**Background**

A lampshade maker winds fibre round shaped formers and wants to present the formers to the thread by machine. It needs a six-axis industrial robot arm on a pedestal, with a tool that holds the formers. Robot integrators will buy the same arm for other handling work.

**Goals**

- Carry 15 kg at the tool flange, with the load's centre up to 150 mm in front of the flange and 100 mm off its axis.
- Reach 1,570 mm from the first upright axis to the wrist centre, all the way round, with no dead sector.
- Carry 8 kg of thread-feeding equipment on the forearm.
- Turn the three main axes at 130°/s or more and the wrist axes at 250°/s or more. Turn the tool at least 300° each way.
- Return to a taught point within 0.2 mm at the flange.
- Hold three different formers in line, each up to 270 mm across. They must be able to hang plumb with 350 mm free above the floor.

**Constraints**

- 600 a year. It is a middle-priced machine, so cost matters but doesn't rule.
- The complete station weighs no more than 550 kg. Its fixed parts stay within 1.3 × 0.9 m.
- It stands on a C20/25 concrete floor, which may be drilled.
- The tool face follows ISO 9409-1-50-7-M6.
- The drives are in a separate 400 V cabinet. Its cables end in a size 24 B plug with six modules and a 12-pole M23 plug.
- It works indoors at 5 to 40 °C, in fibre lint.
- If control fails at full speed, load and reach, the main axes must be caught mechanically.
- The maker is a machine shop that works with a foundry. It has no special gear-cutting machines and no budget for large casting dies.

## Design

**What full reach asks of the shoulder**

The worst static case is the arm stretched out level. I estimate 28 kg for the link arm, 52 kg for the arm housing with its drives and 17 kg for the wrist. About the shoulder, payload, wrist, housing, feeder and link give 9.81 × (15 × 1.56 + 17 × 1.20 + 52 × 0.73 + 8 × 0.78 + 28 × 0.33) = 950 N m. The elbow sees about 280 N m in the same pose.

A spring balancer or a parallel link would relieve the shoulder, but both take up room behind the arm. They aren't needed if one motor can hold 950 N m. An 11 N m motor through 121 to 1 gives about 1,050 N m after losses. That leaves 100 N m, or some 15 kg at the elbow. Iron weighs 2.7 times as much as aluminium for the same walls, so the castings are aluminium.

**Link lengths**

The shoulder stands 300 mm forward of the first axis. The link is 650 long, and the wrist centre lies 600 ahead of the elbow and 155 above it. Stretched, that is 300 + 650 + 620 = 1,570 mm.

**Three strong axes**

A1 and A2 each have a 2.8 kW motor and a cycloidal reducer rated 1,500 N m. A3 has a 1.5 kW motor and a 600 N m reducer, which give 480 N m. At 152°/s the motors turn at 152 / 6 × 121 = 3,065 rpm, against a limit of 3,300.

The reducers' own angular bearings carry the joints. A2's peak of 2,600 N m and the weight on the shoulder, 120 × 9.81 × 0.3 = 350 N m, tilt A1's bearings with about 3,000 N m; they are rated 3,900. Inertia adds to this, so an emergency stop has to be tested.

Twelve M12 on a 144 mm circle hold the A2 output. To carry five times rated torque by friction, each needs 7,500 / (12 × 0.15 × 0.072) = 58 kN. A 12.9 screw reaches about 70 kN, but the scatter of a torque wrench can take a third of that. Under the hardened washers the casting bears 58,000 / 309 = 188 N/mm², above the 165 or so at which sand-cast A356-T6 yields. So this grip isn't shown, nor is A1's, which has the same circle of screws; wider washers and shear pins have to be worked out.

**A wrist without wires**

Motors in the wrist would be simple, but their cables would have to follow A4 through ±350°. So the three 0.6 kW motors sit at the elbow, and three concentric tubes run up the forearm. Belts drive the two outer tubes, and the inner one slides on its motor's spline.

The outer tube turns A4's hollow strain wave unit. The other two reach A5 and A6 through mitre gears and two belts in the right cheek. A4 and A5 are rated 63 N m. The offset payload and the tilting body need about 49 N m. A6 is rated 25 N m and needs 15 × 9.81 × 0.1 = 15 N m.

Over 35 K the aluminium housing outgrows the 500 mm steel tube of A5 by about 0.2 mm. Each tube is therefore located at the wrist and floats at the back.

Spiral gears would run more quietly, but this shop can't cut them. Straight teeth are milled in 16MnCr5 and hardened. They sit ahead of the reducers, so their play shrinks: 0.24 mm at A5's 26 mm pitch radius, divided by 81, is 0.016 mm at the flange.

**More than a full turn on A1**

A fixed lug can't allow 370° of travel. A steel dog under the reducer therefore pushes a trailing piece along a curved track, ±51° between two polyurethane buffers.

The cables can't pass through the middle, which the reducer fills. They roll as a 33 mm bundle in the space round the base's trunk, which is 43 to 48 mm wide. A half shell and two quarter shells keep most lint out and open the loop for service.

**Catching the arm**

A2, A3 and A5 also have polyurethane buffers. On A2 and A3, cast lugs on the link arm meet them 1° past the software limits. Five times rated torque puts 7,500 / 0.154 = 49 kN on A2's lug. I estimate less than 90 N/mm² in the lugs. Dowels are meant to take the blow on the stop blocks, not the screws, but A2's single 10 mm dowel, 16 mm deep, would press the casting with 49,000 / 160 = 306 N/mm², far past yield, and A3's with 31,000 / 160 = 194 N/mm². The blocks need more dowels or a cast shoulder. A4 and A6 have no stops, since no wire crosses them.

**Standing on the floor**

I allow 5 kN m of tilting in an emergency stop, an estimate. A free-standing platform 740 mm wide would need 5,000 / (9.81 × 0.37) = 1,380 kg. Four M16 resin anchors do it instead: with 530 mm between the rows, each holds 5,000 / (2 × 0.53) = 4.7 kN.

The platform is a welded frame of 60 × 120 steel tube under a 20 mm deck. A rolled pedestal raises the robot's foot to 550 mm. With the link 11° forward and the forearm 39° down, the formers' rod hangs plumb and ends 416 mm above the floor. With the foot on the floor, the same pose would put it below ground.

**The formers' rod**

Three rotationally moulded HDPE formers slide onto a 12 mm hexagon bar, which turns them without keys. A collar and a sleeve clamp them lengthwise. Held level, the bar sags about 4 mm at its end under its own weight, and more with the formers. Precise winding should keep it near plumb.

**Making 600 a year**

Base, column, link arm, arm housing, fork, tilting body and connector box are sand-cast in A356 and milled. Patterns and cores suit this volume, and dies of this size are excluded. A core makes the link arm a hollow tube with open ends, so the two cable hoses run inside it. Drum shells, guard and hose brackets are laser-cut and rolled or bent; shafts and flanges are turned. Motors, reducers, bearings, seals and belts are bought.

**Cables and supply**

A box behind the base carries the sockets for the cabinet's plugs and a board that reads the six resolvers. Twelve screened cables leave it. Four end at the A1 and A2 motors, and eight go on through the link arm.

**Assembly and service**

The column is lowered onto the base and screwed from below, and the pair then goes onto the pedestal. Link arm and arm housing follow. The wrist is built on a bench and slides into the arm. Its driving pulleys slide on over keys, so it can be drawn out again. The price of this order is that A1's output screws are reached only by lifting the robot off its pedestal.

Sprung feeler pins and notches zero A1 to A5; engraved marks zero A6.

**Check against the brief**

- Payload of 15 kg with 8 kg on the forearm: not yet shown. A2 has the least margin, 950 of 1,050 N m, which is under a tenth on estimated masses and losses. The parts have to be weighed and the torque measured; if it falls short, A2 needs a stronger motor.
- Reach: met, 1,570 mm. A1 turns ±185°, so there is no dead sector.
- Speeds: met, 152°/s on the main axes and 284, 293 and 604°/s on the wrist. At full load and reach, A2 needs 950 × 2.27 / 0.79 = 2.7 kW of its 2.8 to lift at 130°/s, so it does that in short moves, not continuously. The tool turns ±350°.
- Return within 0.2 mm: to be tested. There are no encoders behind the reducers.
- Formers: met, the largest is 238 mm across, and 416 mm stay free below the rod.
- Mass: met, about 487 kg by estimate.
- Fixed parts: met, 1.12 × 0.78 m, with the connector box overhanging the deck.
- Floor: anchors to be tested, and their load in a mechanical catch, which may exceed 5 kN m, to be worked out. Without them the station's weight is enough only for slow winding.
- Tool face and cabinet plugs: met.
- Lint and temperature: to be tested. The wrist's grease rooms have no vent, so their seals bear the pressure of warming.
- Mechanical catch: not met at full load and reach, and to be tested. The blow may tilt A1's bearings beyond their rating. With the feeder and the payload's full overhang, A1 brings about 0.5 × 170 × 2.65² = 600 J, while its buffer is sized for 470 J. A2 likewise brings about 0.5 × 100 × 2.65² = 350 J to a buffer sized for 250 J, and A3 about 0.5 × 21 × 2.65² = 74 J to one sized for 55 J. Through 121 to 1 the motors' rotors, taken as solid cylinders, add about 95 J each on A1 and A2 and 37 J on A3. A buffer that was hit must be renewed. Before release, all three axes need buffers that crush at an even force, sized for these energies, for a motor that still pushes and for the 3,900 N m that A1's bearings bear, and they must have caught the arm in a test. Longer polyurethane won't do, since its force averages at most half its peak. On A2 an even force isn't enough by itself. A1's bearings leave the buffer 3,900 − 350 = 3,550 N m, and at the forward stop, 25° below level, the motor's peak of 2,600 and the weight's 950 × cos 25° = 860 use up all but 90. It has to be worked out how the motor's push is cut or limited ahead of the stop, or which stronger bearing A1 takes instead. The output screws' grip and the stop blocks' hold have to be made good too, as said above. The model has none of this yet; it still has the polyurethane buffers on all three axes.
- Cost: not costed; castings and bought parts have to be priced at 600 a year before release.
- Known weak spot: the straight gear teeth run at up to 10.8 m/s, and will be louder and wear sooner than spiral ones. Handbooks advise straight bevel teeth only up to about 5 m/s, so this stays open: either their life is worked out and suffices, or spiral gears are bought in.

design.py (build123d, millimetres) builds the pieces and their assembly, and ends with product, the parts list, where each made piece names the folder of its shop programs. Its other words: bodies: what moves as one, the first standing still; joins: how the copies of a body hold; joints: a tree, each at 0 in the pose drawn; stops: copies that meet at the end of a range; couples: gears, screws, belts and cables; followers: pushed along until they touch; springs: their two ends; order: each copy with the way it comes from, and how far; show: about six seconds of the product at work; stands: false if it is held, hung or bolted down; mounted: what a wall, door or bench holds; pushed: stays until it is moved on; yearly: how many are made in a year; spec: the ratings, loads, sizes and flows of such a product; drives: what moves each axis; tools: tool points with their payload; unit: two parts of one bought reducer or screw; harnesses: wires and cables with their ends, holds and runs, cut to length. Part 1 of 5:

FILE: design.py
"""Six-axis industrial robot, 15 kg payload and 1570 mm reach, on a pedestal, with a rod of lampshade formers."""

import functools
import math
from collections import defaultdict, namedtuple

from build123d import *


# Axes. Each link has x forward, y to its left (the motors' side) and z up, as in the reference pose.
SHOULDER_X, SHOULDER_Z, LINK_L, ELBOW_UP, FOREARM_L, FLANGE_X = 300, 675, 650, 155, 600, 140
BASE_TURN = -90
POSE = {"A1": 38, "A2": 11, "A3": 28, "A4": 0, "A5": 51, "A6": 0}
RANGE = {"A1": (-185, 185), "A2": (-55, 115), "A3": (-210, 70), "A4": (-350, 350), "A5": (-135, 135), "A6": (-350, 350)}
SPEED = {"A1": 152, "A2": 152, "A3": 152, "A4": 284, "A5": 293, "A6": 604}
RATIO = {"A1": 121, "A2": 121, "A3": 121, "A4": 80, "A5": 80, "A6": 50}
OVERTRAVEL = 1  # degrees from a software limit to its buffer

# Castings and fits
DRAFT = 1.5
SLOPE = math.tan(math.radians(DRAFT))
PRESS, SLIP, PLAY, LEAD = 0.02, 0.02, 0.04, 0.5  # interference, clearance of a keyed hub and of a pilot, lead-in chamfer
FIT_J5, FIT_K5, FIT_M5, FIT_N7 = 0.002, 0.008, 0.012, 0.01  # interference of the bearing seats, ISO 286; j5 is pushed on by hand
FIT_H7, SEAL_LEAD = 0.01, 1.5  # clearance of a floating outer ring, and the length of the cone that leads a seal in
PLATE_EDGE = 0.5  # chamfer on the open edges of thick plate

# ISO 261 threads and ISO 4762 heads: pitch, clearance hole, head, counterbore, key
Thread = namedtuple("Thread", "pitch clear head cbore key")
M = {3: Thread(0.5, 3.4, 5.5, 6.5, 2.5), 4: Thread(0.7, 4.5, 7, 8, 3), 5: Thread(0.8, 5.5, 8.5, 10, 4), 6: Thread(1, 6.6, 10, 11, 5),
     8: Thread(1.25, 9, 13, 15, 6), 10: Thread(1.5, 11, 16, 18, 8), 12: Thread(1.75, 13.5, 18, 20, 10), 16: Thread(2, 18, 24, 36, 14)}
WASHERS = {5: (5.3, 10, 1), 6: (6.4, 12, 1.6), 8: (8.4, 16, 1.6), 10: (10.5, 20, 2), 12: (13, 24, 2.5), 16: (17, 30, 3)}  # ISO 7089: bore, outside, thickness
LOCK_WASHER, LUG_T = (6.4, 11, 0.7), 0.8  # DIN 6798 A, and an earth lead's ring lug

# Platform and pedestal
DECK_L, DECK_W, DECK_T, DECK_CORNER, DECK_X, DECK_Y = 1120, 740, 20, 4, 275, -25
BEAM_W, BEAM_H, BEAM_T = 60, 120, 4  # wall and width
PEDESTAL_D, PEDESTAL_T, PEDESTAL_H = 508, 8, 410  # wall
RING_T, TOP_RING_T, TOP_RING_BORE, LOW_RING_BORE, LOW_RING_PCD = 25, 24.6, 370, 270, 320
ANCHOR_PLATE, ANCHOR_H, ANCHOR_ACCESS = 90, 42, 40  # a plate in each corner of the frame, and a hole for the socket in the deck above it
DECK_Z = BEAM_H + DECK_T
FOOT_Z = DECK_Z + PEDESTAL_H

# Base
FOOT_R, FOOT_H, LUG_R, LUG_H, BOLT_R, BOLT_SEAT = 203, 36, 253, 26, 224, 23
DRUM_R, DRUM_T, DRUM_Z, DRUM_SEAM = 192.5, 2.5, (37, 347), 0.2  # a half shell and two quarters, so many degrees apart
STEP_R, STEP_H = 189.9, 58  # the drum's seat
TRUNK_R, TRUNK_T, BASE_H, BASE_TOP_T = 142, 12, 300, 52
DRAIN_R, DRAIN_AT, DRAIN_D, DRAIN_Z = 30, 15, 8, 280  # A1's oil runs out through the reducer's output and a gallery in the base
DUCT_X, DUCT_W, DUCT_H = -250, 150, 298
WINDOW_W, DRUM_WINDOW_W, WINDOW_Z = 92, 124, (STEP_H, 135)  # cable way from the box; the drum's cut edge stands back from it
BOX_D, BOX_W, BOX_H, BOX_Z, BOX_T = 125, 230, 270, 165, 6

# Column
DISC_R, DISC_Z, DISC_TOP, CEILING_Z, HUB_R, HUB_Z = 214, 350, 385, 370, 143, 340
RIM_R = 190  # the inside of the disc's rim keeps the cable loop off the drum's edge
TOWER_R, TOWER_Z, COLLAR_R, COLLAR_Z, WELL_R = 126, 500, 113, 532, 103
SHOULDER_R, SHOULDER_Y, MOTOR_BOSS_R = 163, (-20, 90), 100
SHOULDER_SEAT_Y = 45  # under the heads of the screw ring
PORT_R, PORT_ANGLES = 171, (-82, 38)  # the two bosses on the shoulder's rim
PORT_FACE_D, PORT_SUNK = 17, 2  # the spot face on which an oil plug seals
GUARD_Z, GUARD_X, GUARD_Y = 466, -108, 90  # the guard's two posts

# Link arm: z, half width, radius of the outer corners
LINK_IN, LINK_OUT, LINK_PART, LINK_T, LINK_LOW_IN = -62, -207, -78, 9, -60
LINK_ROWS = [(0, 100, 40), (45, 92, 40), (100, 78, 38), (170, 71, 36), (300, 66, 34), (450, 61, 32), (560, 59, 32), (650, 64, 32)]
LINK_LOW_SCOOP = [(-215, 100), (-150, 22, 200), (-104, -52, 120), (-90, -115)]
LINK_TOP_SCOOP = [(-215, 440), (-160, 520, 300), (-112, 580, 20), (-112, 740)]
LINK_LOW_SEAT, LINK_TOP_SEAT, LINK_TOP_R, LINK_TOP_IN = -85, -100, 70, -45
LINK_WELL_R, LINK_RAMP_R = 87, 150  # the floor under the screws of A2, and the foot of its ramp into the tube
LINK_BOSS = (48, LINK_IN + 12, 265)
LINK_EARTH_Y, LINK_BOND_AT = -101, 197  # the earth lead's boss on the axis of A2, and its lug on the base in degrees round A1

# Arm housing: x, y from and to, z from and to, corner radius
ARM_ROWS = [(-77, -56, 44, 111, 213, 14), (20, -56, 44, 115, 212, 16), (130, -56, 43, 114, 208, 20), (200, -55, 43, 109, 206, 28), (262, -55, 44, 105, 205, 42)]
ARM_T, ELBOW_R, ELBOW_Y = 8, 125, (0, 55)
BELT_BOX_X, BELT_BOX_Y, BELT_BOX_H, BELT_BOX_FLOOR, BELT_C = (-80, -10), (-54, 152), 41, -21, 100
BELT_ROOM_Y, BELT_ROOM_H, A4_BEARING_X = (-36, 135), 31, -22
A4_FUNNEL = [(0, -13), (21.5, -13), (27, -7), (0, -7)]  # it leads the A4 tube's bearing into its seat as the wrist slides in
BELT_PORT_D, BELT_PORT_AT = 40, (-51, 68)  # over both rear belts' upper runs, to guide them on and to measure their tension
NOSE_R, NOSE_X, NOSE_SEAM, WRIST_END = 70, (252, 322), 297, 383
PADS_X, PAD_L, PAD_W, PAD_Z = (-54, 188), 28, 84, 240

# Wrist, about the wrist centre
FORK_BACK, FORK_COLLAR, FORK_ROOT, FORK_H, CROSS_X = -203, -193, -122, 58, -165
RIGHT_CHEEK, LEFT_CHEEK, LEFT_R, FORK_LEFT = (-38.5, -57, -74), (51, 56, 72), 66, 60
COVER_Y, LEFT_COVER_Y, POCKET_Y, POCKET_R = -88, 84, -48, 30
TILT_R, TILT_Y, SNOUT_R, SNOUT_X = 61, (-36.5, 48), 54, 98

# Stops. They bear the reducers' shock limit of five times rated torque: 60 kN on A1, 49 kN on A2, 31 kN on A3.
# At full speed, load and reach, A1 brings 470 J into 40 of stroke at 35 kN, A2 250 J into 20 and A3 55 J into 10; a buffer that was hit is renewed.
BUFFER_W, BUFFER_H, A2_BUFFER_L, A3_BUFFER_L, BUFFER_STUD = 25, 30, 40, 30, 6
A2_STOP_R, A2_STOP_ARC, A3_STOP_R, A3_STOP_ARC, A3_LUG_AT = 154, 16, 97, 21.5, -102.5  # circle, and degrees from a lug to the buffer that it touches
# The link's lugs from tip to root: y, inner and outer radius, and how far the flanks spread. The shock limit bends them with less than 90 N/mm2
A2_LUG = [(-24, 144, 176, 0), (-53, 143, 177, 0.8), (-62, 134, 178, 8), (LINK_PART, 133.5, 178.5, 8.5)]
A3_LUG = [(-5, 79, 108, 0), (-33, 78, 109, 0.8), (-57, 74, 117, 5), (-63, 68, 123, 10), (LINK_PART, 67.5, 123.5, 10.5)]
A2_BLOCK_AT, A2_BLOCK_R, A2_BLOCK_END, A3_BLOCK_R, A3_BLOCK_W = 21, (141.5, 162), 47, (85, 114, 125, 141), 54
A2_BLOCK_SCREWS, A3_BLOCK_SCREWS = [(151, y) for y in (-16, 2, 20)], [(130, y) for y in (-18, 0, 18)]
STOP_PIN_D, STOP_PIN_L, STOP_PIN_SUNK, STOP_PIN_TIGHT, A2_BLOCK_PIN, A3_BLOCK_PIN = 10, 30, 16, 0.03, (150, 36), (111, 0)  # hardened dowels take the blow, not the screws
A5_BUFFER_L, A5_BUFFER_W, A5_BUFFER_H, A5_BUFFER_BEVEL = 28, 40, 20, 14  # the snout's side meets the bevel
A5_LUG_W, A5_LUG_T, A5_LUG_FLARE = 45, 16, 2  # a blow presses each buffer into the corner between this lug and the fork's root
TRACK_R, TRACK_W, TRACK_DEPTH = 115, 28, 36
TRACK_BUFFER_ARC, TRACK_BUFFER_H, TRACK_CORNER, TRACK_BULGE = 21.5, 35, 8.5, 14  # a curved buffer, 103 long, with room to bulge inward
SLUG_W, SLUG_H, SLUG_STEP, SLUG_RIDGE, SLUG_ARC, STOP_CORNER = 27.6, 50, 43, 6, 16, 2  # A1's trailing stop; the reducer's case holds it down
DOG_R, DOG_W, DOG_H, DOG_ARC = 132, 23, 14, 27
DOG_PIN_ROOM = (0.03, 0.4)  # one dowel locates the dog; the other has room for the scatter of their distance, and still bears before the screws do

# Zeroing: from a cartridge's seat to the face that carries the notch, the feeler pin, and the notch
GAUGE_REACH, FEELER_D, FEELER_Z, FEELER_STROKE = 14, 3, (-12, 18), 4
NOTCH_PIN_D, NOTCH_PIN_L, NOTCH_DEPTH, MARK_DEPTH = 5, 6, 1.5, 0.3
A1_GAUGE_R, A1_GAUGE_AT, A3_GAUGE_R, A4_GAUGE_R, A5_GAUGE_R, A5_GAUGE_AT = 228, 45, 110.5, 63, 93.5, 126
A2_GAUGE_Y, A3_GAUGE_Y, POST_D, POST_Z, POST_SPIGOT = -3, -14, 20, (297, 348), (12, 16)

# Cycloidal reducers, from the output face toward the motor: the case begins, its flange begins and ends, it ends, the motor's face
Cycloid = namedtuple("Cycloid", "out pilot out_pcd out_m body flange pcd m z")
BIG = Cycloid(200, 100, 144, 12, 240, 280, 260, 10, (8, 15, 40, 85, 160))
SMALL = Cycloid(146, 60, 92, 10, 186, 222, 206, 8, (47, 70, 90, 105, 145))
RING_SCREWS, A2_CLOCK, A3_CLOCK = 12, 23, 22.5

# Strain wave units, from the flange's seat toward the output: the back, the flange's top, the body's top, the output face
Wave = namedtuple("Wave", "flange pcd m screws spigot body out out_pcd out_m out_screws pilot z")
WAVE4 = Wave(115, 102, 4, 12, 90, 90, 76, 57, 4, 12, 0, (-27.5, 9, 20, 24))
WAVE5 = Wave(107, 96, 5, 6, 67, 84, 68, 48, 5, 8, 30, (-6, 10, 36, 38))
WAVE6 = Wave(93, 82, 5, 6, 66, 70, 58, 48, 4, 8, 24, (-8, 10, 29, 30))
WAVE4_X, WAVE5_Y, WAVE_PILOT_H = 361, 34, 3
WAVE4_BORE, WAVE5_BORE = 44, 20  # of the outputs; a mandrel through them backs the wave generator while its shaft is pressed

# Servo motors with IEC 60072 faces: body, its chamfer and length, flange and its thickness, pilot, screws, shaft and its length, key, plug
Motor = namedtuple("Motor", "body corner length flange t pilot pcd m shaft shaft_l key plug")
MAIN_MOTOR = Motor(132, 32, 205, 142, 15, 130, 165, 10, 24, 50, 8, 28)
ELBOW_MOTOR = Motor(108, 28, 180, 116, 12, 110, 130, 8, 19, 40, 6, 28)
WRIST_MOTOR = Motor(76, 14, 142, 76, 8, 60, 75, 5, 11, 30, 4, 21)
SEAL, CORD, SQUEEZED, MOTOR_O_RING, BIG_O_RING, SMALL_O_RING = (40, 62, 7), 3, 2.3, 74, 220, 155
DRAW_BOLTS, DRAW_WEB = {MAIN_MOTOR: (8, 25), ELBOW_MOTOR: (6, 20)}, 8  # they hold the reducers' input gears on the shafts' ends, in DIN 332 D centre holes

# Wrist drive; stations along a bevel gear's axis count from its apex
BEARINGS = {"6800": (10, 19, 5), "6900": (10, 22, 6), "6001": (12, 28, 8), "6803": (17, 26, 5), "6903": (17, 30, 7), "6805": (25, 37, 7), "6807": (35, 47, 7), "6808": (40, 52, 7)}
MODULE, SMALL_TEETH, BIG_TEETH, BACKLASH = 2, 16, 26, 0.12
SHIM_T = 0.5  # one shim a mesh, chosen from 0.3 to 0.7 to set its backlash
SLEEVE_SEAL, SHAFT_SEAL, PINION_SEAL, TUBE_SEAL, TRUNNION_SEAL = (17, 26, 6), (8, 12, 3), (13, 19, 3), (28, 38, 7), (40, 47, 4)
WRIST_CORD, WRIST_SQUEEZED, CORD_GROOVE, GLANDS_APART = 2, 1.6, 2.5, 10
Snap = namedtuple("Snap", "seat groove t width")  # flat snap rings for bearings; the groove is 0.1 wider than the ring is thick
SNAP17, SNAP19, SNAP25, SNAP26, SNAP52 = Snap(17, 16.4, 1.2, 1.75), Snap(19, 19.6, 1, 1.1), Snap(25, 24, 1.2, 1.75), Snap(26, 26.8, 1.2, 1.5), Snap(52, 54.3, 1.5, 2.3)
WAVE_WASHER, WAVE_WASHER_HIGH, WAVE_WASHER_FREE, WAVE_WASHER_WAVES = (42, 46.6, 0.4), 2.7, 4, 4  # bore, outside, sheet; it presses with 60 N in a gap of 2.5
BIG_HUB, CARTRIDGE_Z, CARTRIDGE_D, CARTRIDGE_FLANGE, CARTRIDGE_PCD = (19.5, 38), (24, 48, 52), 40, 58, 50
PITCH, BELT_W, PULLEY_L, REAR_TEETH, CHEEK_TEETH = 5, 9, 15, 32, 22  # HTD 5M
PITCH_LINE, GROOVE_W, GROOVE_DEPTH, TEETH_Z = 0.57, 3.2, 2.2, (2.5, 14)
INNER_PULLEY, OUTER_PULLEY = 52, 68
HUB_GRIP, HUB_RECESS = 19.5, 30  # the A5 pulley's length on its tube, and the room for the snap ring in its journal
MOTOR_SHIFT, SLIDE_T, SLIDE_L, SLIDE_EAR = 2.5, 6, 102, 42  # the A4 and A5 motors stand on slides: inward the belts are 5 slack and slip on, outward they are tensioned
SLIDE_SCREWS = [(x, y) for x in (-46, 46) for y in (-12, 12)]
IDLERS, IDLER_THROW = ((-115, 6), (-50, 22)), 4.5  # x and spacer of the eccentrics that tension the cheek belts
IDLER_SEAT, IDLER_L, IDLER_SHOULDER = (2.5, 7.5), 8.5, 5.5  # the bearing on its eccentric, and how deep it lies in its pulley
KEY_W, KEY_L, KEY_SUNK = 3, 10, 1.5  # DIN 6885
TUBE4, TUBE5, TUBE6 = (40, 30, -42, 329), (28, 17, -87, 415.5), (15, 8, -76, 401)  # outside, bore, from and to along the forearm
GENERATOR_GRIP, GENERATOR_WEB = 20, 5  # how far the A4 tube goes over its wave generator, and the web under the screw of A6's
SPLINE_TEETH, SPLINE_MODULE, SPLINE_L = 12, 0.8, 16  # DIN 5480 W 11, on the A6 motor's shaft
PINION_SEAT, PINION_TAIL = (24, 34), (8.5, 50, 58)  # the stations of the two 6800; diameter and stations of the knurl
PLATE_T, CAP_D, CAP_Y, CAP_MOUTH = 12, 62, (38, 56), 64

# Tool flange, ISO 9409-1-50-7-M6, and the winding tool
FLANGE_D, FLANGE_PCD, FLANGE_RECESS, FLANGE_T = 63, 50, 31.5, 12
ADAPTER_D, ADAPTER_L, ROD_X, SLEEVE_D, SLEEVE_L, COLLAR_L = 76, 82, (165, 1190), 28, 100, 14
ROD_FLATS, ROD_BORE = 12, 14  # hexagon bar, so that the formers slide on and turn with it
FORMER_X, FORMER_T, FORMER_FLATS = 318, 3, 12.2  # wall and hole
FORMERS = {"Upper": [(0, 0), (39, 0, 6), (39, 18, 6), (35, 24, 6), (58, 56, 10), (94, 98, 16), (50, 166, 14), (45, 202, 6), (0, 202)],
           "Middle": [(0, 0), (44, 0, 8), (123, 64, 16), (48, 226, 14), (24, 252, 10), (22, 290, 6), (0, 290)],
           "Lower": [(0, 0), (22, 0, 6), (83, 66, 18), (37, 200, 14), (27, 236, 6), (0, 236)]}

# Hoses and their holders
LOOP_R, FLOOR_R, CEILING_R, TRUNK_HOSE, BRANCH_HOSE, ARM_HOSES, AIR_HOSE, HOLDER_UP = 170, 168.5, 167, 33, 27, (21, 17), 8, 28
HOLDER_SCREWS = {TRUNK_HOSE: [(0, -7), (0, 7)], BRANCH_HOSE: [(0, 0)]}  # the holders of the moving loop can't swivel
BASE_HOLDERS, UNDER_HOLDERS, TOP_HOLDER, HOSE_SLOTS = (148, 104), (80, 140), 205, ((104, 126), (156, 186))  # degrees round A1
CLAMP_W, CLAMP_H, CLAMP_T, CLAMP_SCREW, CLAMP_BORES, CLAMP_AIR = 56, 66, 24, 22, (22, 48), (18, 35)
TOP_HOLDER_Z, COLUMN_CLAMP, LINK_CLAMP_Z, ARM_CLAMP = 399, (66, -146, 397), 350, (190, 62, 104)
BRACKET_T, COLUMN_BRACKET_UP, ARM_BRACKET_UP = 4, 72, 44

BASE = Pos(0, 0, FOOT_Z) * Rot(0, 0, BASE_TURN)
COLUMN = BASE * Rot(0, 0, POSE["A1"])
LINK = COLUMN * Pos(SHOULDER_X, 0, SHOULDER_Z) * Rot(0, POSE["A2"], 0)
ARM = LINK * Pos(0, 0, LINK_L) * Rot(0, POSE["A3"], 0)
WRIST = ARM * Pos(FOREARM_L, 0, ELBOW_UP) * Rot(POSE["A4"], 0, 0)
TILT = WRIST * Rot(0, POSE["A5"], 0)
TOOL = TILT * Rot(POSE["A6"], 0, 0)

WAYS = {"+X": (1, 0, 0), "-X": (-1, 0, 0), "+Y": (0, 1, 0), "-Y": (0, -1, 0), "+Z": (0, 0, 1), "-Z": (0, 0, -1)}
UP, DOWN = (Align.CENTER, Align.CENTER, Align.MIN), (Align.CENTER, Align.CENTER, Align.MAX)


def on(x, y, z, normal="+Z", across=None):
    """A work plane through a point."""
    across = across or ("+Y" if normal in ("+X", "-X") else "+X")
    return Plane((x, y, z), x_dir=WAYS.get(across, across), z_dir=WAYS.get(normal, normal))


def polar(r, angle):
    return r * math.cos(math.radians(angle)), r * math.sin(math.radians(angle))


def tangent(r, angle, along):
    """A point so far along a circle's tangent, counter-clockwise."""
    return tuple(a + b for a, b in zip(polar(r, angle), polar(along, angle + 90)))


def circle_of(d, count, start=0):
    return [polar(d / 2, start + 360 * k / count) for k in range(count)]


def corners(points):
    """Each corner (x, y) or (x, y, radius) of an outline as its arc's start, middle and end."""
    out = []
    for k, p in enumerate(points):
        here, back, ahead = (Vector(*q[:2]) for q in (p, points[k - 1], points[(k + 1) % len(points)]))
        if len(p) < 3 or not p[2]:
            out.append((here, None, here))
            continue
        u, v = (back - here).normalized(), (ahead - here).normalized()
        half = math.acos(u.dot(v)) / 2
        leg = p[2] / math.tan(half)
        out.append((here + u * leg, here + (u + v).normalized() * (p[2] / math.sin(half) - p[2]), here + v * leg))
    return out


def outline(points):
    """A sketch of lines with rounded corners."""
    arcs = corners(points)
    with BuildSketch() as sketch:
        with BuildLine():
            for (a, mid, b), (c, _, _) in zip(arcs, arcs[1:] + arcs[:1]):
                if mid is not None:
                    ThreePointArc(a, mid, b)
                if (c - b).length > 1e-6:
                    Line(b, c)
        make_face()
    return sketch.face()


def oblong(x0, x1, y0, y1, r=0):
    return [(x0, y0, r), (x1, y0, r), (x1, y1, r), (x0, y1, r)]


def turned(profile, plane=Plane.XY, arc=360):
    """A profile (radius, height) revolved about a plane's normal."""
    with BuildPart() as body:
        revolve(Plane(plane.origin, x_dir=plane.x_dir, z_dir=-plane.y_dir) * outline(profile), Axis(plane.origin, plane.z_dir), arc)
    return body.part


def drawn(points, plane, height, taper=0):
    """An outline extruded from a plane; a negative height goes under it."""
    with BuildPart() as body:
        face = plane * outline(points)
        extrude(face if face.normal_at().dot(plane.z_dir) * height > 0 else -face, abs(height), taper=taper)
    return body.part


def boss(plane, d, height, edge=2):
    """A round cast boss with draft, d across at its top, which lies in the plane."""
    return turned([(0, 0), (d / 2, 0, edge), (d / 2 + height * SLOPE, -height), (0, -height)], plane)


def parted(u0, u1, v0, v1, r0, r1, parting=0):
    """A cast section that is widest at v = parting and leans in toward v0 and v1."""
    a, b = (parting - v0) * SLOPE, (v1 - parting) * SLOPE
    return [(u0, parting), (u0 + a, v0, r0), (u1 - a, v0, r0), (u1, parting), (u1 - b, v1, r1), (u0 + b, v1, r1)]


def lofted(sections, ruled=False):
    """A body through (plane, outline) pairs."""
    with BuildPart() as body:
        loft([plane * outline(points) for plane, points in sections], ruled=ruled)
    return body.part


# The castings' bodies, and the rooms that their cores leave

SHOULDER = on(SHOULDER_X, 0, SHOULDER_Z, "+Y")
LUG_ANGLES = (0, 120, 240)


@functools.cache
def base_body():
    low = TRUNK_R + (BASE_H - STEP_H) * math.tan(math.radians(1.1))
    with BuildPart() as base:
        add(turned([(0, 0), (FOOT_R, 0), (FOOT_R - 1, FOOT_H, 6), (STEP_R, FOOT_H), (STEP_R - 0.4, STEP_H), (low, STEP_H, 2), (TRUNK_R, BASE_H), (0, BASE_H)]))
        for angle in LUG_ANGLES:
            add(drawn([(150, -92), (196, -62, 30), (LUG_R, -42, 34), (LUG_R, 42, 34), (196, 62, 30), (150, 92)], Plane.XY.rotated((0, 0, angle)), LUG_H, 6))
        add(drawn(oblong(DUCT_X, -150, -DUCT_W / 2, DUCT_W / 2), Plane.XY, FOOT_H - 4, DRAFT))
        lean, inner = DUCT_H * SLOPE, -DRUM_R - 3
        add(lofted([(on(0, 0, z), [(DUCT_X, -w), (inner - k, -w, 8), (inner - k, w, 8), (DUCT_X, w)]) for z, w, k in ((0, DUCT_W / 2 + 2, 0), (DUCT_H, DUCT_W / 2 + 2 - lean, lean))]))
    return base.part


@functools.cache
def base_rooms():
    top, r = BASE_H - BASE_TOP_T, TRUNK_R - TRUNK_T
    trunk = turned([(0, -25), (STEP_R - 16, -25), (STEP_R - 14.5, -2.5), (STEP_R - 16, STEP_H - 14, 8), (r + 5, STEP_H - 14, 8), (r, top - 22, 20), (r - 22, top, 20), (0, top)])
    window = drawn(oblong(-WINDOW_W / 2, WINDOW_W / 2, WINDOW_Z[0], DUCT_H - 20, 14), on(DUCT_X - 10, 0, 0, "+X"), -DUCT_X - DRUM_R + 9)
    pocket = drawn(oblong(DUCT_X + 12, -150, -60, 60, 10), on(0, 0, -2.5), 26, 3)
    return [trunk, window, pocket]


def radial(plane, r, angle, along):
    """A plane that looks outward from the axis of another."""
    way = plane.x_dir * math.cos(math.radians(angle)) + plane.y_dir * math.sin(math.radians(angle))
    return Plane(plane.origin + way * r + plane.z_dir * along, x_dir=plane.z_dir, z_dir=way)


def seen_as(length, r):
    """The angle under which a length across a radius is seen from the axis."""
    return math.degrees(math.asin(length / r))


def stop_lug(plane, rows, arc, buffer_l):
    """A lug on the plane's x axis; each flank meets its buffer squarely, and flares beyond it."""
    def section(inner, outer, spread):
        back = buffer_l / 2 + BUFFER_H * SLOPE - spread
        a, b, c, d = [(*tangent(r, side * arc, -side * back), 4) for r, side in ((inner, -1), (outer, -1), (outer, 1), (inner, 1))]
        return [a, b, (outer + 3, 0, 60), c, d]

    return lofted([(plane.offset(y), section(*row)) for y, *row in rows], True)


def curved_slot(r, width, start, end, z, depth):
    with BuildPart() as body:
        with BuildSketch(Plane.XY.offset(z)):
            with BuildLine():
                arc = CenterArc((0, 0), r, start, end - start)
            SlotArc(arc, width)
        extrude(amount=depth, dir=(0, 0, -1))
    return body.part


OIL_PORTS = [radial(SHOULDER, PORT_R, angle, 36) for angle in PORT_ANGLES] + [radial(Plane.XY, TOWER_R + 19, angle, 424) for angle in (70, 180)]
OIL_SEATS = [port.offset(-PORT_SUNK) for port in OIL_PORTS]
FORK_PORT, TILT_PORTS = on(-140, -12, 53), [on(0, -6, TILT_R + 1), on(76, 8, 56)]  # turned downward by A4, they also drain
CAP_SEAT = on(CROSS_X, FORK_LEFT + 4, 0, "+Y")
A5_BUFFERS = [on(FORK_ROOT + 1 - A5_LUG_T / 2 * SLOPE, 0, side * A5_LUG_T / 2, (1, 0, side * SLOPE), (-SLOPE, 0, side)) for side in (-1, 1)]
A2_BUFFERS = [(90 - end + way * (OVERTRAVEL + A2_STOP_ARC), way) for end, way in zip(RANGE["A2"], (1, -1))]
A3_BLOCK_AT, A3_BUFFER_AT = A3_LUG_AT + sum(RANGE["A3"]) / 2 + 180, 180 - (RANGE["A3"][1] - RANGE["A3"][0]) / 2 - OVERTRAVEL - A3_STOP_ARC

# The cartridges' seats and their notches, whose grooves run along x. They meet at A1 135, A2 8, A3 12.5, A4 0 and A5 -126 degrees.
A1_GAUGE, A1_NOTCH = on(*polar(A1_GAUGE_R, A1_GAUGE_AT), POST_Z[1] + GAUGE_REACH, "+Z", (*polar(1, A1_GAUGE_AT), 0)), on(-A1_GAUGE_R, 0, POST_Z[1])
A2_GAUGE, A2_NOTCH = on(0, A2_GAUGE_Y, PORT_R + GAUGE_REACH), radial(SHOULDER, PORT_R, PORT_ANGLES[0], A2_GAUGE_Y)
A3_GAUGE, A3_NOTCH = on(0, A3_GAUGE_Y, -A3_GAUGE_R - GAUGE_REACH, "-Z"), radial(on(0, 0, LINK_L, "+Y"), A3_GAUGE_R, -A3_LUG_AT, A3_GAUGE_Y)
A4_GAUGE, A4_NOTCH = on(FORK_BACK, 0, A4_GAUGE_R, "+X"), on(0, A4_GAUGE_R, WRIST_END - NOSE_X[1], "+Z", "+Y")
A5_GAUGE, A5_NOTCH = on(polar(A5_GAUGE_R, A5_GAUGE_AT)[0], SNOUT_R + GAUGE_REACH, polar(A5_GAUGE_R, A5_GAUGE_AT)[1], "+Y", "+Z"), on(A5_GAUGE_R, SNOUT_R, 0, "+Y")


@functools.cache
def column_body():
    near, far = SHOULDER_Y
    neck = [(60, CEILING_Z + 1), (188, CEILING_Z + 1), (SHOULDER_X + 116, SHOULDER_Z - 112), (SHOULDER_X, SHOULDER_Z), (150, 650), (128, 540, 60), (60, 490)]
    with BuildPart() as column:
        add(drawn(neck, Plane.XZ, -near - 1, DRAFT))
        add(drawn(neck, Plane.XZ, 1 - far, DRAFT))
        for pocket in ([(104, 365, 8), (161, 365, 8), (390, 558, 8), (310, 558, 8)], [(70, 420, 8), (145, 420, 8), (300, 566, 8), (158, 600, 8), (138, 524, 30), (70, 474, 8)]):
            add(drawn(pocket, Plane.XZ.offset(-near), -32, 3), mode=Mode.SUBTRACT)
        add(drawn([(70, 365, 10), (161, 365, 10), (390, 558, 10), (160, 600, 10), (138, 524, 30), (70, 474, 10)], Plane.XZ.offset(-far), 44, 3), mode=Mode.SUBTRACT)
        add(turned(oblong(0, SHOULDER_R - 8, near, far), SHOULDER), mode=Mode.SUBTRACT)
        add(turned([(0, near), (SHOULDER_R - 0.5, near, 3), (SHOULDER_R, 0), (SHOULDER_R - 2.5, far, 5), (149, far, 4), (147, SHOULDER_SEAT_Y + 2, 4), (114, SHOULDER_SEAT_Y + 2, 4),
                    (112, 86, 8), (MOTOR_BOSS_R + 1, 86, 2), (MOTOR_BOSS_R, 100), (0, 100)], SHOULDER))
        add(turned([(0, HUB_Z), (HUB_R + 5, HUB_Z), (HUB_R + 5, DISC_Z), (DISC_R - 2, DISC_Z, 3), (DISC_R, DISC_TOP - 3, 9), (158, DISC_TOP + 5, 30), (TOWER_R + 6, 423, 40),
                    (TOWER_R, TOWER_Z, 12), (COLLAR_R, TOWER_Z + 10, 6), (COLLAR_R, COLLAR_Z, 3), (0, COLLAR_Z)]))
        for side in (-1, 1):
            add(drawn(oblong(-26, 11, -11, 11, 9), on(GUARD_X, side * GUARD_Y, GUARD_Z, "+Z", (GUARD_X, side * GUARD_Y, 0)), DISC_TOP - 10 - GUARD_Z, -DRAFT))
        add([drawn(slot(-36, 0, 12), port, -15) for port in OIL_PORTS[:2]] + [boss(port, 24, 24) for port in OIL_PORTS[2:]])
        add([drawn(slot(-16, 0, 11), A1_GAUGE.offset(2), DISC_Z - A1_GAUGE.origin.Z - 1.5), boss(on(*polar(LOOP_R, TOP_HOLDER), TOP_HOLDER_Z), 44, 18)])
        x, y, z = COLUMN_CLAMP
        add(drawn(oblong(x - 34, x + 34, y - 42, y + 14, 9), on(0, 0, z), -20, -DRAFT))
    return column.part


@functools.cache
def column_rooms():
    under = turned([(0, DISC_Z - 30), (DRUM_R + 4, DISC_Z - 30), (DRUM_R + 4, DISC_Z), (RIM_R + 0.5, DISC_Z, 2), (RIM_R, CEILING_Z, 2), (HUB_R + 1, CEILING_Z, 2), (HUB_R, HUB_Z),
                    (117.5, HUB_Z), (117, 383.5, 3), (100, 383.5), (100, 435, 12), (0, 435)])
    well = turned([(0, 460), (WELL_R - 2, 460), (WELL_R + 1, COLLAR_Z + 30), (0, COLLAR_Z + 30)])
    shoulder = turned([(0, -50), (116, -50), (117.5, -22.5), (116.5, 23.5, 3), (98, 23.5), (97, 75, 12), (0, 75)], SHOULDER)
    return [under, well, shoulder, *(curved_slot(LOOP_R + 1, 42, *ends, DISC_TOP + 32, 62) for ends in HOSE_SLOTS)]


def link_section(half, corner, wall=0, inner=LINK_IN):
    return parted(wall - half, half - wall, LINK_OUT + wall, inner - wall, corner - wall, 12 - wall / 2, inner + LINK_PART - LINK_IN - wall)


@functools.cache
def link_body():
    _, hub, corner = LINK_ROWS[0]
    with BuildPart() as link:
        add(lofted([(on(0, 0, z), link_section(half, r)) for z, half, r in LINK_ROWS]))
        add(turned([(0, LINK_OUT), *link_section(hub, corner)[2:5], (0, LINK_IN)], on(0, 0, 0, "+Y"), 180))
        add(turned([(0, -122), (LINK_TOP_R - 1.2, -122), (LINK_TOP_R, LINK_PART), (LINK_TOP_R - 0.8, LINK_TOP_IN), (0, LINK_TOP_IN)], on(0, 0, LINK_L, "+Y")))
        add(boss(on(0, LINK_LOW_IN, 0, "+Y"), 2 * hub - 26, 8, 0))
        add(stop_lug(on(0, 0, 0, "+Y", "+Z"), A2_LUG, A2_STOP_ARC, A2_BUFFER_L))
        add(drawn(oblong(PORT_R + 3, PORT_R + GAUGE_REACH + 1, -11, 11, 3), on(0, A2_GAUGE_Y + 10, 0, "+Y", "+Z"), -73, -DRAFT))
        x, z = polar(1, A3_LUG_AT)
        elbow = on(0, 0, LINK_L, "+Y", (x, 0, z))
        add(stop_lug(elbow, A3_LUG, A3_STOP_ARC, A3_BUFFER_L))
        add(drawn(oblong(LINK_TOP_R - 14, A3_STOP_R, -14, 14, 3), elbow.offset(LINK_TOP_IN - 4), -18, -DRAFT))  # a web ties the lug to the hub
        add(boss(on(*LINK_BOSS, "+Y"), 20, 15, 5))
    return link.part


@functools.cache
def link_scoops():
    low = LINK_LOW_SCOOP + [(-215, -115)]
    top = LINK_TOP_SCOOP + [(-215, 740)]
    return [drawn(points, Plane.YZ.offset(-120), 240) for points in (low, top)]


@functools.cache
def link_rooms():
    rows = [(20, 88, 40, -78), (70, 84, 39, -76), (120, 75, 38, -68), (190, 70, 36, -63), (300, 66, 34, -62), (430, 62, 32, -63), (500, 60, 32, -70), (572, 57, 32, -90)]
    floor = turned([(0, LINK_IN), (LINK_RAMP_R, LINK_IN), (LINK_WELL_R, LINK_LOW_SEAT - 2), (0, LINK_LOW_SEAT - 2)], on(0, 0, 0, "+Y"))
    tube = lofted([(on(0, 0, z), link_section(half, r, LINK_T, inner)) for z, half, r, inner in rows]) - floor
    low = turned([(0, LINK_EARTH_Y - 2), (11, LINK_EARTH_Y - 2, 2), (13, LINK_LOW_SEAT - 2, 3), (LINK_WELL_R, LINK_LOW_SEAT - 2, 4), (LINK_WELL_R + 2, LINK_OUT - 20), (0, LINK_OUT - 20)], on(0, 0, 0, "+Y"))
    top = turned([(0, LINK_TOP_SEAT - 2), (59, LINK_TOP_SEAT - 2, 3), (60, -135), (0, -135)], on(0, 0, LINK_L, "+Y"))
    return [tube, low, top]


def arm_section(x, y0, y1, z0, z1, r, wall=0):
    return on(x, 0, 0, "-X", "+Z"), parted(z0 + wall, z1 - wall, y0 + wall, y1 - wall, r - wall / 2, min(r, 36) - wall / 2)


FOREARM = on(0, 0, ELBOW_UP, "+X")


def belt_box_outline():
    return oblong(*BELT_BOX_Y, -BELT_BOX_H, BELT_BOX_H, 14)


def arm_nose():
    return turned([(0, NOSE_X[0] - 26), (42, NOSE_X[0] - 26), (NOSE_R, NOSE_X[0], 18), (NOSE_R, NOSE_SEAM - 2), (NOSE_R - 1.5, NOSE_SEAM, 1), (NOSE_R, NOSE_SEAM + 2),
                   (NOSE_R, NOSE_X[1]), (0, NOSE_X[1])], FOREARM)


def pad_outline(x):
    return parted(x - PAD_L / 2, x + PAD_L / 2, -PAD_W / 2, PAD_W / 2, 6, 6)


@functools.cache
def arm_body():
    near, far = ELBOW_Y
    with BuildPart() as arm:
        add(lofted([arm_section(*row) for row in ARM_ROWS]))
        add(lofted([(FOREARM.offset(x), belt_box_outline()) for x in BELT_BOX_X]))
        add(arm_nose())
        add(turned([(0, near), (ELBOW_R, near), (ELBOW_R - 1.5, far, 4), (0, far)], on(0, 0, 0, "+Y")))
        add(drawn([(-70, 90), (100, -40), (142, -24, 16), (142, 84, 60), (168, 118), (168, 130), (-70, 130)], Plane.XZ.offset(-near), -24, DRAFT))
        add(drawn(oblong(A3_GAUGE_R + 3, A3_GAUGE_R + GAUGE_REACH + 1, -11, 11, 3), on(0, A3_GAUGE_Y - 10, 0, "-Y", "-Z"), A3_GAUGE_Y - 10, -DRAFT))
        for x in PADS_X:
            add(drawn(pad_outline(x), on(0, 0, PAD_Z), -60))
        x, _, z = ARM_CLAMP
        add(drawn(parted(x - 15, x + 15, -36, 34, 5, 5), on(0, 0, z), 24))
    return arm.part


@functools.cache
def arm_rooms():
    tube = lofted([arm_section(*row, ARM_T) for row in [(BELT_BOX_X[1] + 2, *ARM_ROWS[1][1:]), (70, -56, 44, 116, 210, 17), ARM_ROWS[2], (195, -52, 43, 116, 206, 28), (246, -48, 42, 110, 200, 38)]])
    nose = turned([(0, 236), (33, 236), (33, NOSE_X[1] + 30), (0, NOSE_X[1] + 30)], FOREARM)
    box = drawn(oblong(*BELT_ROOM_Y, -BELT_ROOM_H, BELT_ROOM_H, 8), FOREARM.offset(BELT_BOX_FLOOR - 2.5), -85)
    elbow = turned([(0, -25), (89, -25), (90, 0), (90, 27.5), (110, 27.5, 2), (110, ELBOW_Y[1]), (109, 80), (0, 80)], on(0, 0, 0, "+Y"))
    return [tube + turned(A4_FUNNEL, FOREARM), nose, box, elbow]


def slot(x0, x1, r):
    return oblong(x0 - r, x1 + r, -r, r, r)


def arc_slot(radius, angle, r, corner):
    """A slot along a circle about the origin; its corners begin at that angle to each side of x."""
    def end(side, wall):
        return *tangent(radius + wall, side * angle, side * corner), corner

    inner, outer = (((radius + wall) / math.cos(math.radians(angle)), 0, radius + wall) for wall in (-r, r))
    return [end(1, r), end(1, -r), inner, end(-1, -r), end(-1, r), outer]


def cheek_outline(inset=0):
    """The right cheek and its cover: round about A5, with two round corners at the back."""
    return [(FORK_BACK + 0.5 + inset, inset - FORK_H, 26 - inset), (FORK_H - inset, inset - FORK_H, FORK_H - inset), (FORK_H - inset, FORK_H - inset, FORK_H - inset), (FORK_BACK + 0.5 + inset, FORK_H - inset, 26 - inset)]


def left_outline(inset=0):
    return [(-112 + inset, inset - LEFT_R, 40 - inset), (LEFT_R - inset, inset - LEFT_R, LEFT_R - inset), (LEFT_R - inset, LEFT_R - inset, LEFT_R - inset), (-112 + inset, LEFT_R - inset, 40 - inset)]


def ridged(body, *faces):
    """A body that is moulded in halves about z = 0; the upright faces in these planes lean back toward top and bottom."""
    with BuildPart() as drafted:
        add(body)
        for face in faces:
            for side in (-1, 1):
                split(bisect_by=Plane(face.origin, z_dir=Vector(0, 0, side * SLOPE) - face.z_dir))
    return drafted.part


def fork_section(x, y0, y1, h, r0, r1):
    lean = h * SLOPE
    return on(x, 0, 0, "+X"), [(y0, 0), (y0 + lean, -h, r0), (y1 - lean, -h, r1), (y1, 0), (y1 - lean, h, r1), (y0 + lean, h, r0)]


@functools.cache
def fork_body():
    flat, edge, rim = RIGHT_CHEEK
    ring, inner, outer = LEFT_CHEEK
    lug = [A5_BUFFERS[1].from_local_coords((max(A5_LUG_FLARE - h, 0), 0, h)) for h in (-1, A5_LUG_FLARE, A5_BUFFER_H)]
    with BuildPart() as fork:
        add(ridged(turned(oblong(0, NOSE_R - 1, FORK_BACK, FORK_COLLAR + 4), on(0, 0, 0, "+X")), on(FORK_COLLAR + 3, 0, 0, "+X")))
        add(ridged(lofted([fork_section(x, -66, y, h, 3, r) for x, y, h, r in ((FORK_BACK + 4, FORK_LEFT - 1, 50, 28), (-155, FORK_LEFT, 50, 24), (FORK_ROOT + 2, FORK_LEFT + 2, 49, 18))]), on(FORK_ROOT + 1, 0, 0, "+X")))
        add(ridged(drawn(cheek_outline(), Plane.XZ.offset(-rim), rim - edge - 2), on(0, edge + 1.5, 0, "+Y"), on(FORK_BACK + 0.6, 0, 0, "-X")))
        add(ridged(lofted([(Plane.XZ.offset(-edge), slot(-140, 0, FORK_H - 1.5)), (Plane.XZ.offset(-flat), slot(-140, 0, 29.5))], True), on(0, flat - 0.5, 0, "+Y")))
        add(turned([(0, edge - 1), (FORK_H - 1, edge - 1), (FORK_H - 1, edge), (30, flat), (0, flat)], on(0, 0, 0, "+Y")))
        add(ridged(drawn(left_outline(), Plane.XZ.offset(-outer), outer - inner + 1), on(0, inner - 0.5, 0, "-Y"), on(left_outline(0.1)[0][0], 0, 0, "-X")))
        add(lofted([fork_section(x, y0, y1, h, 5, 5) for x, y0, y1, h in ((-150, 14, 56, 42), (-126, 29, 64, 50), (-104, 47, 69.5, 56), (-70, 56, 70.5, 62))]))
        add(ridged(turned([(0, ring - 1), (LEFT_R - 3, ring - 1), (LEFT_R - 1, inner + 2), (0, inner + 2)], on(0, 0, 0, "+Y")), on(0, ring, 0, "-Y")))
        add(ridged(lofted([fork_section(p.X, -A5_LUG_W / 2, A5_LUG_W / 2, p.Z, 2, 2) for p in lug], True), on(FORK_ROOT + A5_BUFFER_H, 0, 0, "+X")))
        add(boss(CAP_SEAT, 74, 18))
        add(boss(FORK_PORT, 17, 8, 1))
        add(ridged(drawn(oblong(-10, 10, 1.5 - GAUGE_REACH, 1.5, 4), on(*A5_GAUGE.from_local_coords((10, 0))), -28, -DRAFT), on(0, inner - 0.5, 0, "-Y")))
    return fork.part


@functools.cache
def fork_rooms():
    gears = turned([(0, FORK_BACK - 45), (35, FORK_BACK - 45), (35, FORK_ROOT - 10, 8), (0, FORK_ROOT - 8)], on(0, 0, 0, "+X"))
    belts = ridged(drawn(slot(CROSS_X, 0, POCKET_R - 3), Plane.XZ.offset(-POCKET_Y), 64), on(0, POCKET_Y - 2.5, 0, "+Y"), on(0, POCKET_Y - 62, 0, "-Y"))
    eye = turned(oblong(0, 51, LEFT_CHEEK[0] - 12, LEFT_CHEEK[2] + 22), on(0, 0, 0, "+Y"))
    return [gears, belts, eye]


@functools.cache
def tilt_body():
    right, left = TILT_Y
    with BuildPart() as tilt:
        add(turned([(0, right), (TILT_R - 8, right), (TILT_R - 4.5, right + 4, 6), (TILT_R - 2, 0), (TILT_R - 2, 22, 2), (TILT_R, 25, 2), (TILT_R, left), (0, left)], on(0, 0, 0, "+Y")))
        for x, y0, y1, high in ((20, -35, 44, 53), (48, -35.5, 45, 52.5), (68, -37, 47, 52), (81, -43, 50, 52.5), (91, 1 - SNOUT_R, SNOUT_R - 1, SNOUT_R - 0.8)):
            with BuildSketch(on(x, (y0 + y1) / 2, 0, "+X")):
                Ellipse((y1 - y0) / 2, high)
        loft()
        add(turned([(0, 90), (SNOUT_R, 90, 1), (SNOUT_R, SNOUT_X), (0, SNOUT_X)], on(0, 0, 0, "+X")))
        add([boss(port, d, 10) for port, d in zip(TILT_PORTS, (22, 18))])
    return tilt.part


@functools.cache
def tilt_rooms():
    across = turned([(0, -60), (20, -60), (20, -21), (29, -21, 3), (30, 37), (50, 37, 2), (50, 72), (0, 72)], on(0, 0, 0, "+Y"))
    snout = turned([(0, 0), (17, 0), (17, 51), (27, 51, 2), (27, 120), (0, 120)], on(0, 0, 0, "+X"))
    return [across, snout]


# Machined features. Each starts in a work plane and goes down from it; a Flat clears what stands above its plane.

Flat = namedtuple("Flat", "name plane shape above", defaults=[3])  # shape: a diameter or an outline
Seat = namedtuple("Seat", "name plane steps fits", defaults=[()])  # steps: diameter and depth; fits: the H7 diameters
Drilled = namedtuple("Drilled", "name plane points d depth")
Sunk = namedtuple("Sunk", "name plane points d above")  # a counterbore or spot face, whose floor is the plane
Reamed = namedtuple("Reamed", "name plane points d depth chips", defaults=[0.8])  # chips: how much deeper the drill goes
Tapped = namedtuple("Tapped", "name plane points m depth drill pitch", defaults=[0, 0])
Notch = namedtuple("Notch", "name plane length depth")  # a vee of 90 degrees along the plane's x
Mouth = namedtuple("Mouth", "name plane d")  # the lead-in of 30 degrees to a bore that an O-ring enters
Gland = namedtuple("Gland", "name plane d")  # an O-ring's groove in a face; d is its middle
MOUTH_W = SEAL_LEAD * math.tan(math.radians(30))


def pitch_of(hole):
    return hole.pitch or M[hole.m].pitch


def tap_drill(hole):
    """Diameter and depth of a thread's core hole."""
    return round(hole.m - pitch_of(hole) + 1e-6, 1), hole.drill or hole.depth + 3 * pitch_of(hole)


def ream_drill(hole):
    return round(hole.d - 0.2, 1), hole.depth + hole.chips


def drill_point(d):
    return d / 2 / math.tan(math.radians(59))


def cutters(features):
    out = []
    for f in features:
        if isinstance(f, Flat):
            out.append(drawn(f.shape, f.plane, f.above) if isinstance(f.shape, list) else turned(oblong(0, f.shape / 2, 0, f.above), f.plane))
            continue
        if isinstance(f, Notch):
            out.append(f.plane.location * drawn([(0, -f.depth), (f.depth + 1, 1), (-f.depth - 1, 1)], Plane.YZ.offset(-f.length / 2), f.length))
            continue
        if isinstance(f, Mouth):
            out.append(turned([(0, 0), (f.d / 2 + MOUTH_W, 0), (f.d / 2 - MOUTH_W, -2 * SEAL_LEAD), (0, -2 * SEAL_LEAD)], f.plane))
            continue
        if isinstance(f, Gland):
            out.append(turned(oblong((f.d - CORD_GROOVE) / 2, (f.d + CORD_GROOVE) / 2, -WRIST_SQUEEZED, 0), f.plane))
            continue
        if isinstance(f, Seat):
            profile, top = [(0, 0)], 0
            for d, depth in f.steps:
                profile += ([(d / 2 + LEAD, -top), (d / 2, -top - LEAD)] if d in f.fits else [(d / 2, -top)]) + [(d / 2, -depth)]
                top = depth
            out.append(turned(profile + [(0, -top)], f.plane))
            continue
        if isinstance(f, (Tapped, Reamed)):
            size, (d, depth) = (f.m, tap_drill(f)) if isinstance(f, Tapped) else (f.d, ream_drill(f))
            profile = [(0, 0), (size / 2, 0), (size / 2, -f.depth), (d / 2, -f.depth), (d / 2, -depth), (0, -depth - drill_point(d))]
        else:
            profile = oblong(0, f.d / 2, 0, f.above) if isinstance(f, Sunk) else oblong(0, f.d / 2, -f.depth, 0)
        hole = turned(profile).solid()
        out += [f.plane.location * Pos(*point) * hole for point in f.points]
    return out


def feature(features, name):
    return next(f for f in features if f.name == name)


CENTRE = [(0, 0)]


def motor_seat(name, plane, motor, wall):
    """Pilot, O-ring's room, lip seal's seat and threads for a main motor."""
    return [Seat(name + " seat", plane, [(motor.pilot, 3.8), (MOTOR_O_RING + 2 * CORD, 3.5 + SQUEEZED), (SEAL[1], 14), (46, wall)], (motor.pilot, SEAL[1])),
            Tapped(name + " threads", plane, circle_of(motor.pcd, 4, 45), motor.m, 1.6 * motor.m + 1.5, 1.6 * motor.m + 4.5)]

def reducer_seat(name, plane):
    """Pilot for a big reducer's case, with the room for an O-ring on the case's end."""
    depth = BIG.z[3] - BIG.z[2]
    return Seat(name + " seat", plane, [(BIG.body + PLAY, depth + 0.5), (BIG_O_RING + 2 * CORD, depth + SQUEEZED)], (BIG.body + PLAY,))


def gauge_thread(name, plane):
    return Tapped(name, plane, CENTRE, 6, GAUGE_REACH + 0.5, GAUGE_REACH + 2)


def gauge_seat(name, plane):
    return [Sunk(name + " face", plane, CENTRE, 16, 3), gauge_thread(name, plane)]


def notch_seat(plane, **more):
    return Reamed("Notch pin hole", plane, CENTRE, NOTCH_PIN_D, NOTCH_PIN_L, **more)


def grease_port(plane, depth):
    return [Sunk("Grease port face", plane, CENTRE, 16, 3), Tapped("Grease port", plane, CENTRE, 8, 11, depth, 1)]


def holder_threads(r, angle, bore):
    return [tangent(r, angle, along) for _, along in HOLDER_SCREWS[bore]]


# Platform and pedestal

LOW_RING_HOLES = circle_of(LOW_RING_PCD, 8, 22.5)
FOOT_BOLTS = circle_of(2 * BOLT_R, 3)
FOOT_PINS = [polar(BOLT_R + 1, angle) for angle in (111.5, -111.5)]
BEAM_VENT = Drilled("Vent for welding", on(0, 0, -BEAM_H / 2, "-Z"), CENTRE, 6, BEAM_T + 1)
DECK_HOLES = [Tapped("Pedestal threads", on(-DECK_X, -DECK_Y, DECK_T), LOW_RING_HOLES, 16, DECK_T + 4)]
ANCHORS = [(x * (DECK_L - 2 * BEAM_W - ANCHOR_PLATE) / 2, y * (DECK_W - 2 * BEAM_W - ANCHOR_PLATE) / 2) for x in (-1, 1) for y in (-1, 1)]
ANCHOR_OUTLINE, ANCHOR_HOLE = oblong(*[-ANCHOR_PLATE / 2, ANCHOR_PLATE / 2] * 2, 12), Drilled("Anchor hole", on(0, 0, DECK_T), CENTRE, M[16].clear, DECK_T + 1)
TOP_RING_HOLES = [Tapped("Foot threads", on(0, 0, TOP_RING_T), FOOT_BOLTS, 16, TOP_RING_T + 4), Reamed("Pin holes", on(0, 0, TOP_RING_T), FOOT_PINS, 12, TOP_RING_T + 1)]


def deck_blank():
    with BuildSketch() as blank:
        RectangleRounded(DECK_L, DECK_W, DECK_CORNER)
        with Locations(*ANCHORS):
            Circle(ANCHOR_ACCESS / 2, mode=Mode.SUBTRACT)
    return blank.face()


def make_deck():
    with BuildPart() as deck:
        extrude(deck_blank(), DECK_T)
        chamfer([edge for face in deck.faces().filter_by(Plane.XY) for edge in face.outer_wire().edges()], PLATE_EDGE)
        with Locations(*[(x, y, DECK_T) for x, y in ANCHORS]):
            CounterSinkHole(ANCHOR_ACCESS / 2, ANCHOR_ACCESS / 2 + PLATE_EDGE, counter_sink_angle=90)
        add(cutters(DECK_HOLES), mode=Mode.SUBTRACT)
    return deck.part


def make_anchor_plate():  # an emergency stop tilts with up to 5 kN m, which is 4.7 kN an anchor
    with BuildPart() as plate:
        add(drawn(ANCHOR_OUTLINE, Plane.XY, DECK_T))
        add(cutters([ANCHOR_HOLE]), mode=Mode.SUBTRACT)
    return plate.part


def beam(length, mitred):
    with BuildPart() as tube:
        with BuildSketch(Plane.YZ):
            RectangleRounded(BEAM_W, BEAM_H, 1.5 * BEAM_T)
            RectangleRounded(BEAM_W - 2 * BEAM_T, BEAM_H - 2 * BEAM_T, 0.5 * BEAM_T, mode=Mode.SUBTRACT)
        extrude(amount=length / 2, both=True)
        for end in (-1, 1) if mitred else ():
            split(bisect_by=Plane((end * (length - BEAM_W) / 2, 0, 0), z_dir=(-end, -1, 0)))
        add(cutters([BEAM_VENT]), mode=Mode.SUBTRACT)
    return tube.part


def make_long_beam():
    return beam(DECK_L, True)


def make_short_beam():
    return beam(DECK_W, True)


def make_cross_beam():
    return beam(DECK_W - 2 * BEAM_W, False)


def make_pedestal_tube():
    with BuildPart() as tube:
        Cylinder(PEDESTAL_D / 2, PEDESTAL_H - TOP_RING_T, align=UP)
        Hole(PEDESTAL_D / 2 - PEDESTAL_T)
    return tube.part


def make_pedestal_low_ring():
    with BuildPart() as ring:
        Cylinder(PEDESTAL_D / 2 - PEDESTAL_T, RING_T, align=UP)
        Hole(LOW_RING_BORE / 2)
        with Locations(*LOW_RING_HOLES):
            Hole(M[16].clear / 2)
    return ring.part


def make_pedestal_top_ring():
    with BuildPart() as ring:
        Cylinder(PEDESTAL_D / 2, TOP_RING_T, align=UP)
        Hole(TOP_RING_BORE / 2)
        chamfer(ring.faces().sort_by(Axis.Z)[-1].edges(), PLATE_EDGE)
        add(cutters(TOP_RING_HOLES), mode=Mode.SUBTRACT)
    return ring.part


# Base

SLUG_SWING = RANGE["A1"][1] + OVERTRAVEL - 180 + DOG_ARC + SLUG_ARC + 2 * seen_as(STOP_CORNER, DOG_R - DOG_W / 2 + STOP_CORNER)
TRACK_BUFFER_AT = SLUG_SWING + SLUG_ARC + seen_as(TRACK_CORNER + STOP_CORNER, TRACK_R - SLUG_W / 2 + TRACK_CORNER) + TRACK_BUFFER_ARC
TRACK_FLOOR = on(0, 0, BASE_H - TRACK_DEPTH, "+Z", "-X")
TRACK_POCKETS = [Plane(TRACK_FLOOR.location * Rot(0, 0, side * TRACK_BUFFER_AT)) for side in (-1, 1)]
DRAIN_PORT, POST_SEAT = radial(Plane.XY, TRUNK_R + 0.5, DRAIN_AT, DRAIN_Z), A1_NOTCH.offset(POST_Z[0] - POST_Z[1])
BOX = on(DUCT_X, 0, BOX_Z, "-X", "-Y")
BOX_SCREWS = [(x, y) for x in (-59, 59) for y in (-90, 70)]
BOND_SCREWS = [(-59, -15), (-59, -118)]  # through the box into the base, for the base's and the lid's earth leads
LINK_BOND = on(*polar(FLOOR_R, LINK_BOND_AT), STEP_H)
FRONT_SCREWS, REAR_SCREWS, DRUM_SCREW_Z = (-82, -32, 32, 82), (98, 138, 222, 262), 48
BASE_CUTS = [
    Flat("Foot", on(0, 0, 0, "-Z"), 2 * LUG_R + 24),
    Sunk("Output screw faces", on(0, 0, BASE_H - BASE_TOP_T + 2, "-Z"), circle_of(BIG.out_pcd, RING_SCREWS), 30, 3),
    Flat("Top", on(0, 0, BASE_H), 2 * TRUNK_R + 6),
    Seat("Reducer pilot", on(0, 0, BASE_H), [(BIG.pilot, 6.3), (MOTOR_O_RING + 2 * CORD, 6 + SQUEEZED)], (BIG.pilot,)),
    Flat("Stop track", TRACK_FLOOR, arc_slot(TRACK_R, TRACK_BUFFER_AT - TRACK_BUFFER_ARC + 2, TRACK_W / 2, TRACK_CORNER), TRACK_DEPTH),
    *[Flat("Buffer pocket", plane, arc_slot(TRACK_R - TRACK_BULGE / 2, TRACK_BUFFER_ARC, (TRACK_W + TRACK_BULGE) / 2, TRACK_CORNER), TRACK_DEPTH) for plane in TRACK_POCKETS],
    Drilled("Drain hole", on(0, 0, BASE_H - 6 - SQUEEZED), [polar(DRAIN_R, DRAIN_AT)], DRAIN_D, 11),
    Tapped("Drain gallery", DRAIN_PORT, CENTRE, 14, 14, TRUNK_R - DRAIN_R + 6, 1.5),
    Sunk("Post face", POST_SEAT, CENTRE, POST_D + 2, 2),
    Reamed("Post hole", POST_SEAT, CENTRE, POST_SPIGOT[0], 20),
    Drilled("Output screw holes", on(0, 0, BASE_H), circle_of(BIG.out_pcd, RING_SCREWS), M[BIG.out_m].clear, BASE_TOP_T),
    Drilled("Foot bolt holes", on(0, 0, 0, "-Z"), FOOT_BOLTS, M[16].clear, LUG_H),
    Reamed("Foot pin holes", on(0, 0, 0, "-Z"), FOOT_PINS, 12.1, LUG_H + 1),
    Sunk("Foot bolt faces", on(0, 0, BOLT_SEAT), FOOT_BOLTS, M[16].cbore, 4),
    Tapped("Holder threads", on(0, 0, STEP_H), [p for angle in BASE_HOLDERS for p in holder_threads(FLOOR_R, angle, TRUNK_HOSE)], 5, 10),
    Tapped("Box threads", BOX, BOX_SCREWS + BOND_SCREWS, 6, 14.5),
    Tapped("Earth thread", LINK_BOND, CENTRE, 6, 13),
    *[Tapped("Drum thread", radial(Plane.XY, STEP_R, angle, DRUM_SCREW_Z), CENTRE, 6, 12) for angle in FRONT_SCREWS + REAR_SCREWS]]


def make_base_frame():
    with BuildPart() as base:
        add(base_body())
        add(base_rooms(), mode=Mode.SUBTRACT)
        add(cutters(BASE_CUTS), mode=Mode.SUBTRACT)
    return base.part


def drum_shell(start, end, screws):
    with BuildPart() as shell:
        add(turned(oblong(DRUM_R - DRUM_T, DRUM_R, *DRUM_Z), Plane.XY.rotated((0, 0, start + DRUM_SEAM / 2)), end - start - DRUM_SEAM))
        with Locations(*[radial(Plane.XY, DRUM_R, angle, DRUM_SCREW_Z) for angle in screws]):
            Hole(M[6].clear / 2, 4)
    return shell.part


def make_front_drum():  # it comes off forward, and opens A1's cable loop
    return drum_shell(-90, 90, FRONT_SCREWS)


def make_left_drum():  # it comes off sideways, and opens the loop's holders
    half = math.degrees(DRUM_WINDOW_W / 2 / DRUM_R)
    with BuildPart() as shell:
        add(drum_shell(90, 180, REAR_SCREWS[:2]))
        add(turned(oblong(DRUM_R - 5, DRUM_R + 5, *WINDOW_Z), Plane.XY.rotated((0, 0, 180 - half)), 2 * half), mode=Mode.SUBTRACT)
    return shell.part


def make_right_drum():
    with BuildPart() as shell:
        mirror(make_left_drum(), Plane.XZ)
    return shell.part


BOARD_L, BOARD_W, BOARD_T, BOARD_AT = 170, 100, 1.6, (-10, 62, 20)
BOARD_HOLES = [(x * (BOARD_L / 2 - 5), y * (BOARD_W / 2 - 5)) for x in (-1, 0, 1) for y in (-1, 1)]
LID_SCREWS = [(x * (BOX_W / 2 - 8), y * (BOX_H / 2 - 8)) for x in (-1, 1) for y in (-1, 1)]
LID_T, GASKET_T = 3, 0.5
FOAM_T, FOAM_SQUEEZED, LID_PAD_D = 3, 2, 10  # the lid is screwed hard onto four pads, which set the squeeze of its foam gasket
LID_OUTLINE, LID_WINDOW = (oblong(-BOX_W / 2 - out, BOX_W / 2 + out, -BOX_H / 2 - out, BOX_H / 2 + out, r) for out, r in ((3, 15), (-4, 38)))
GASKET_FACE = Flat("Gasket face", on(0, 0, BOX_D - FOAM_SQUEEZED), oblong(-BOX_W / 2 - 7, BOX_W / 2 + 7, -BOX_H / 2 - 7, BOX_H / 2 + 7), FOAM_SQUEEZED)
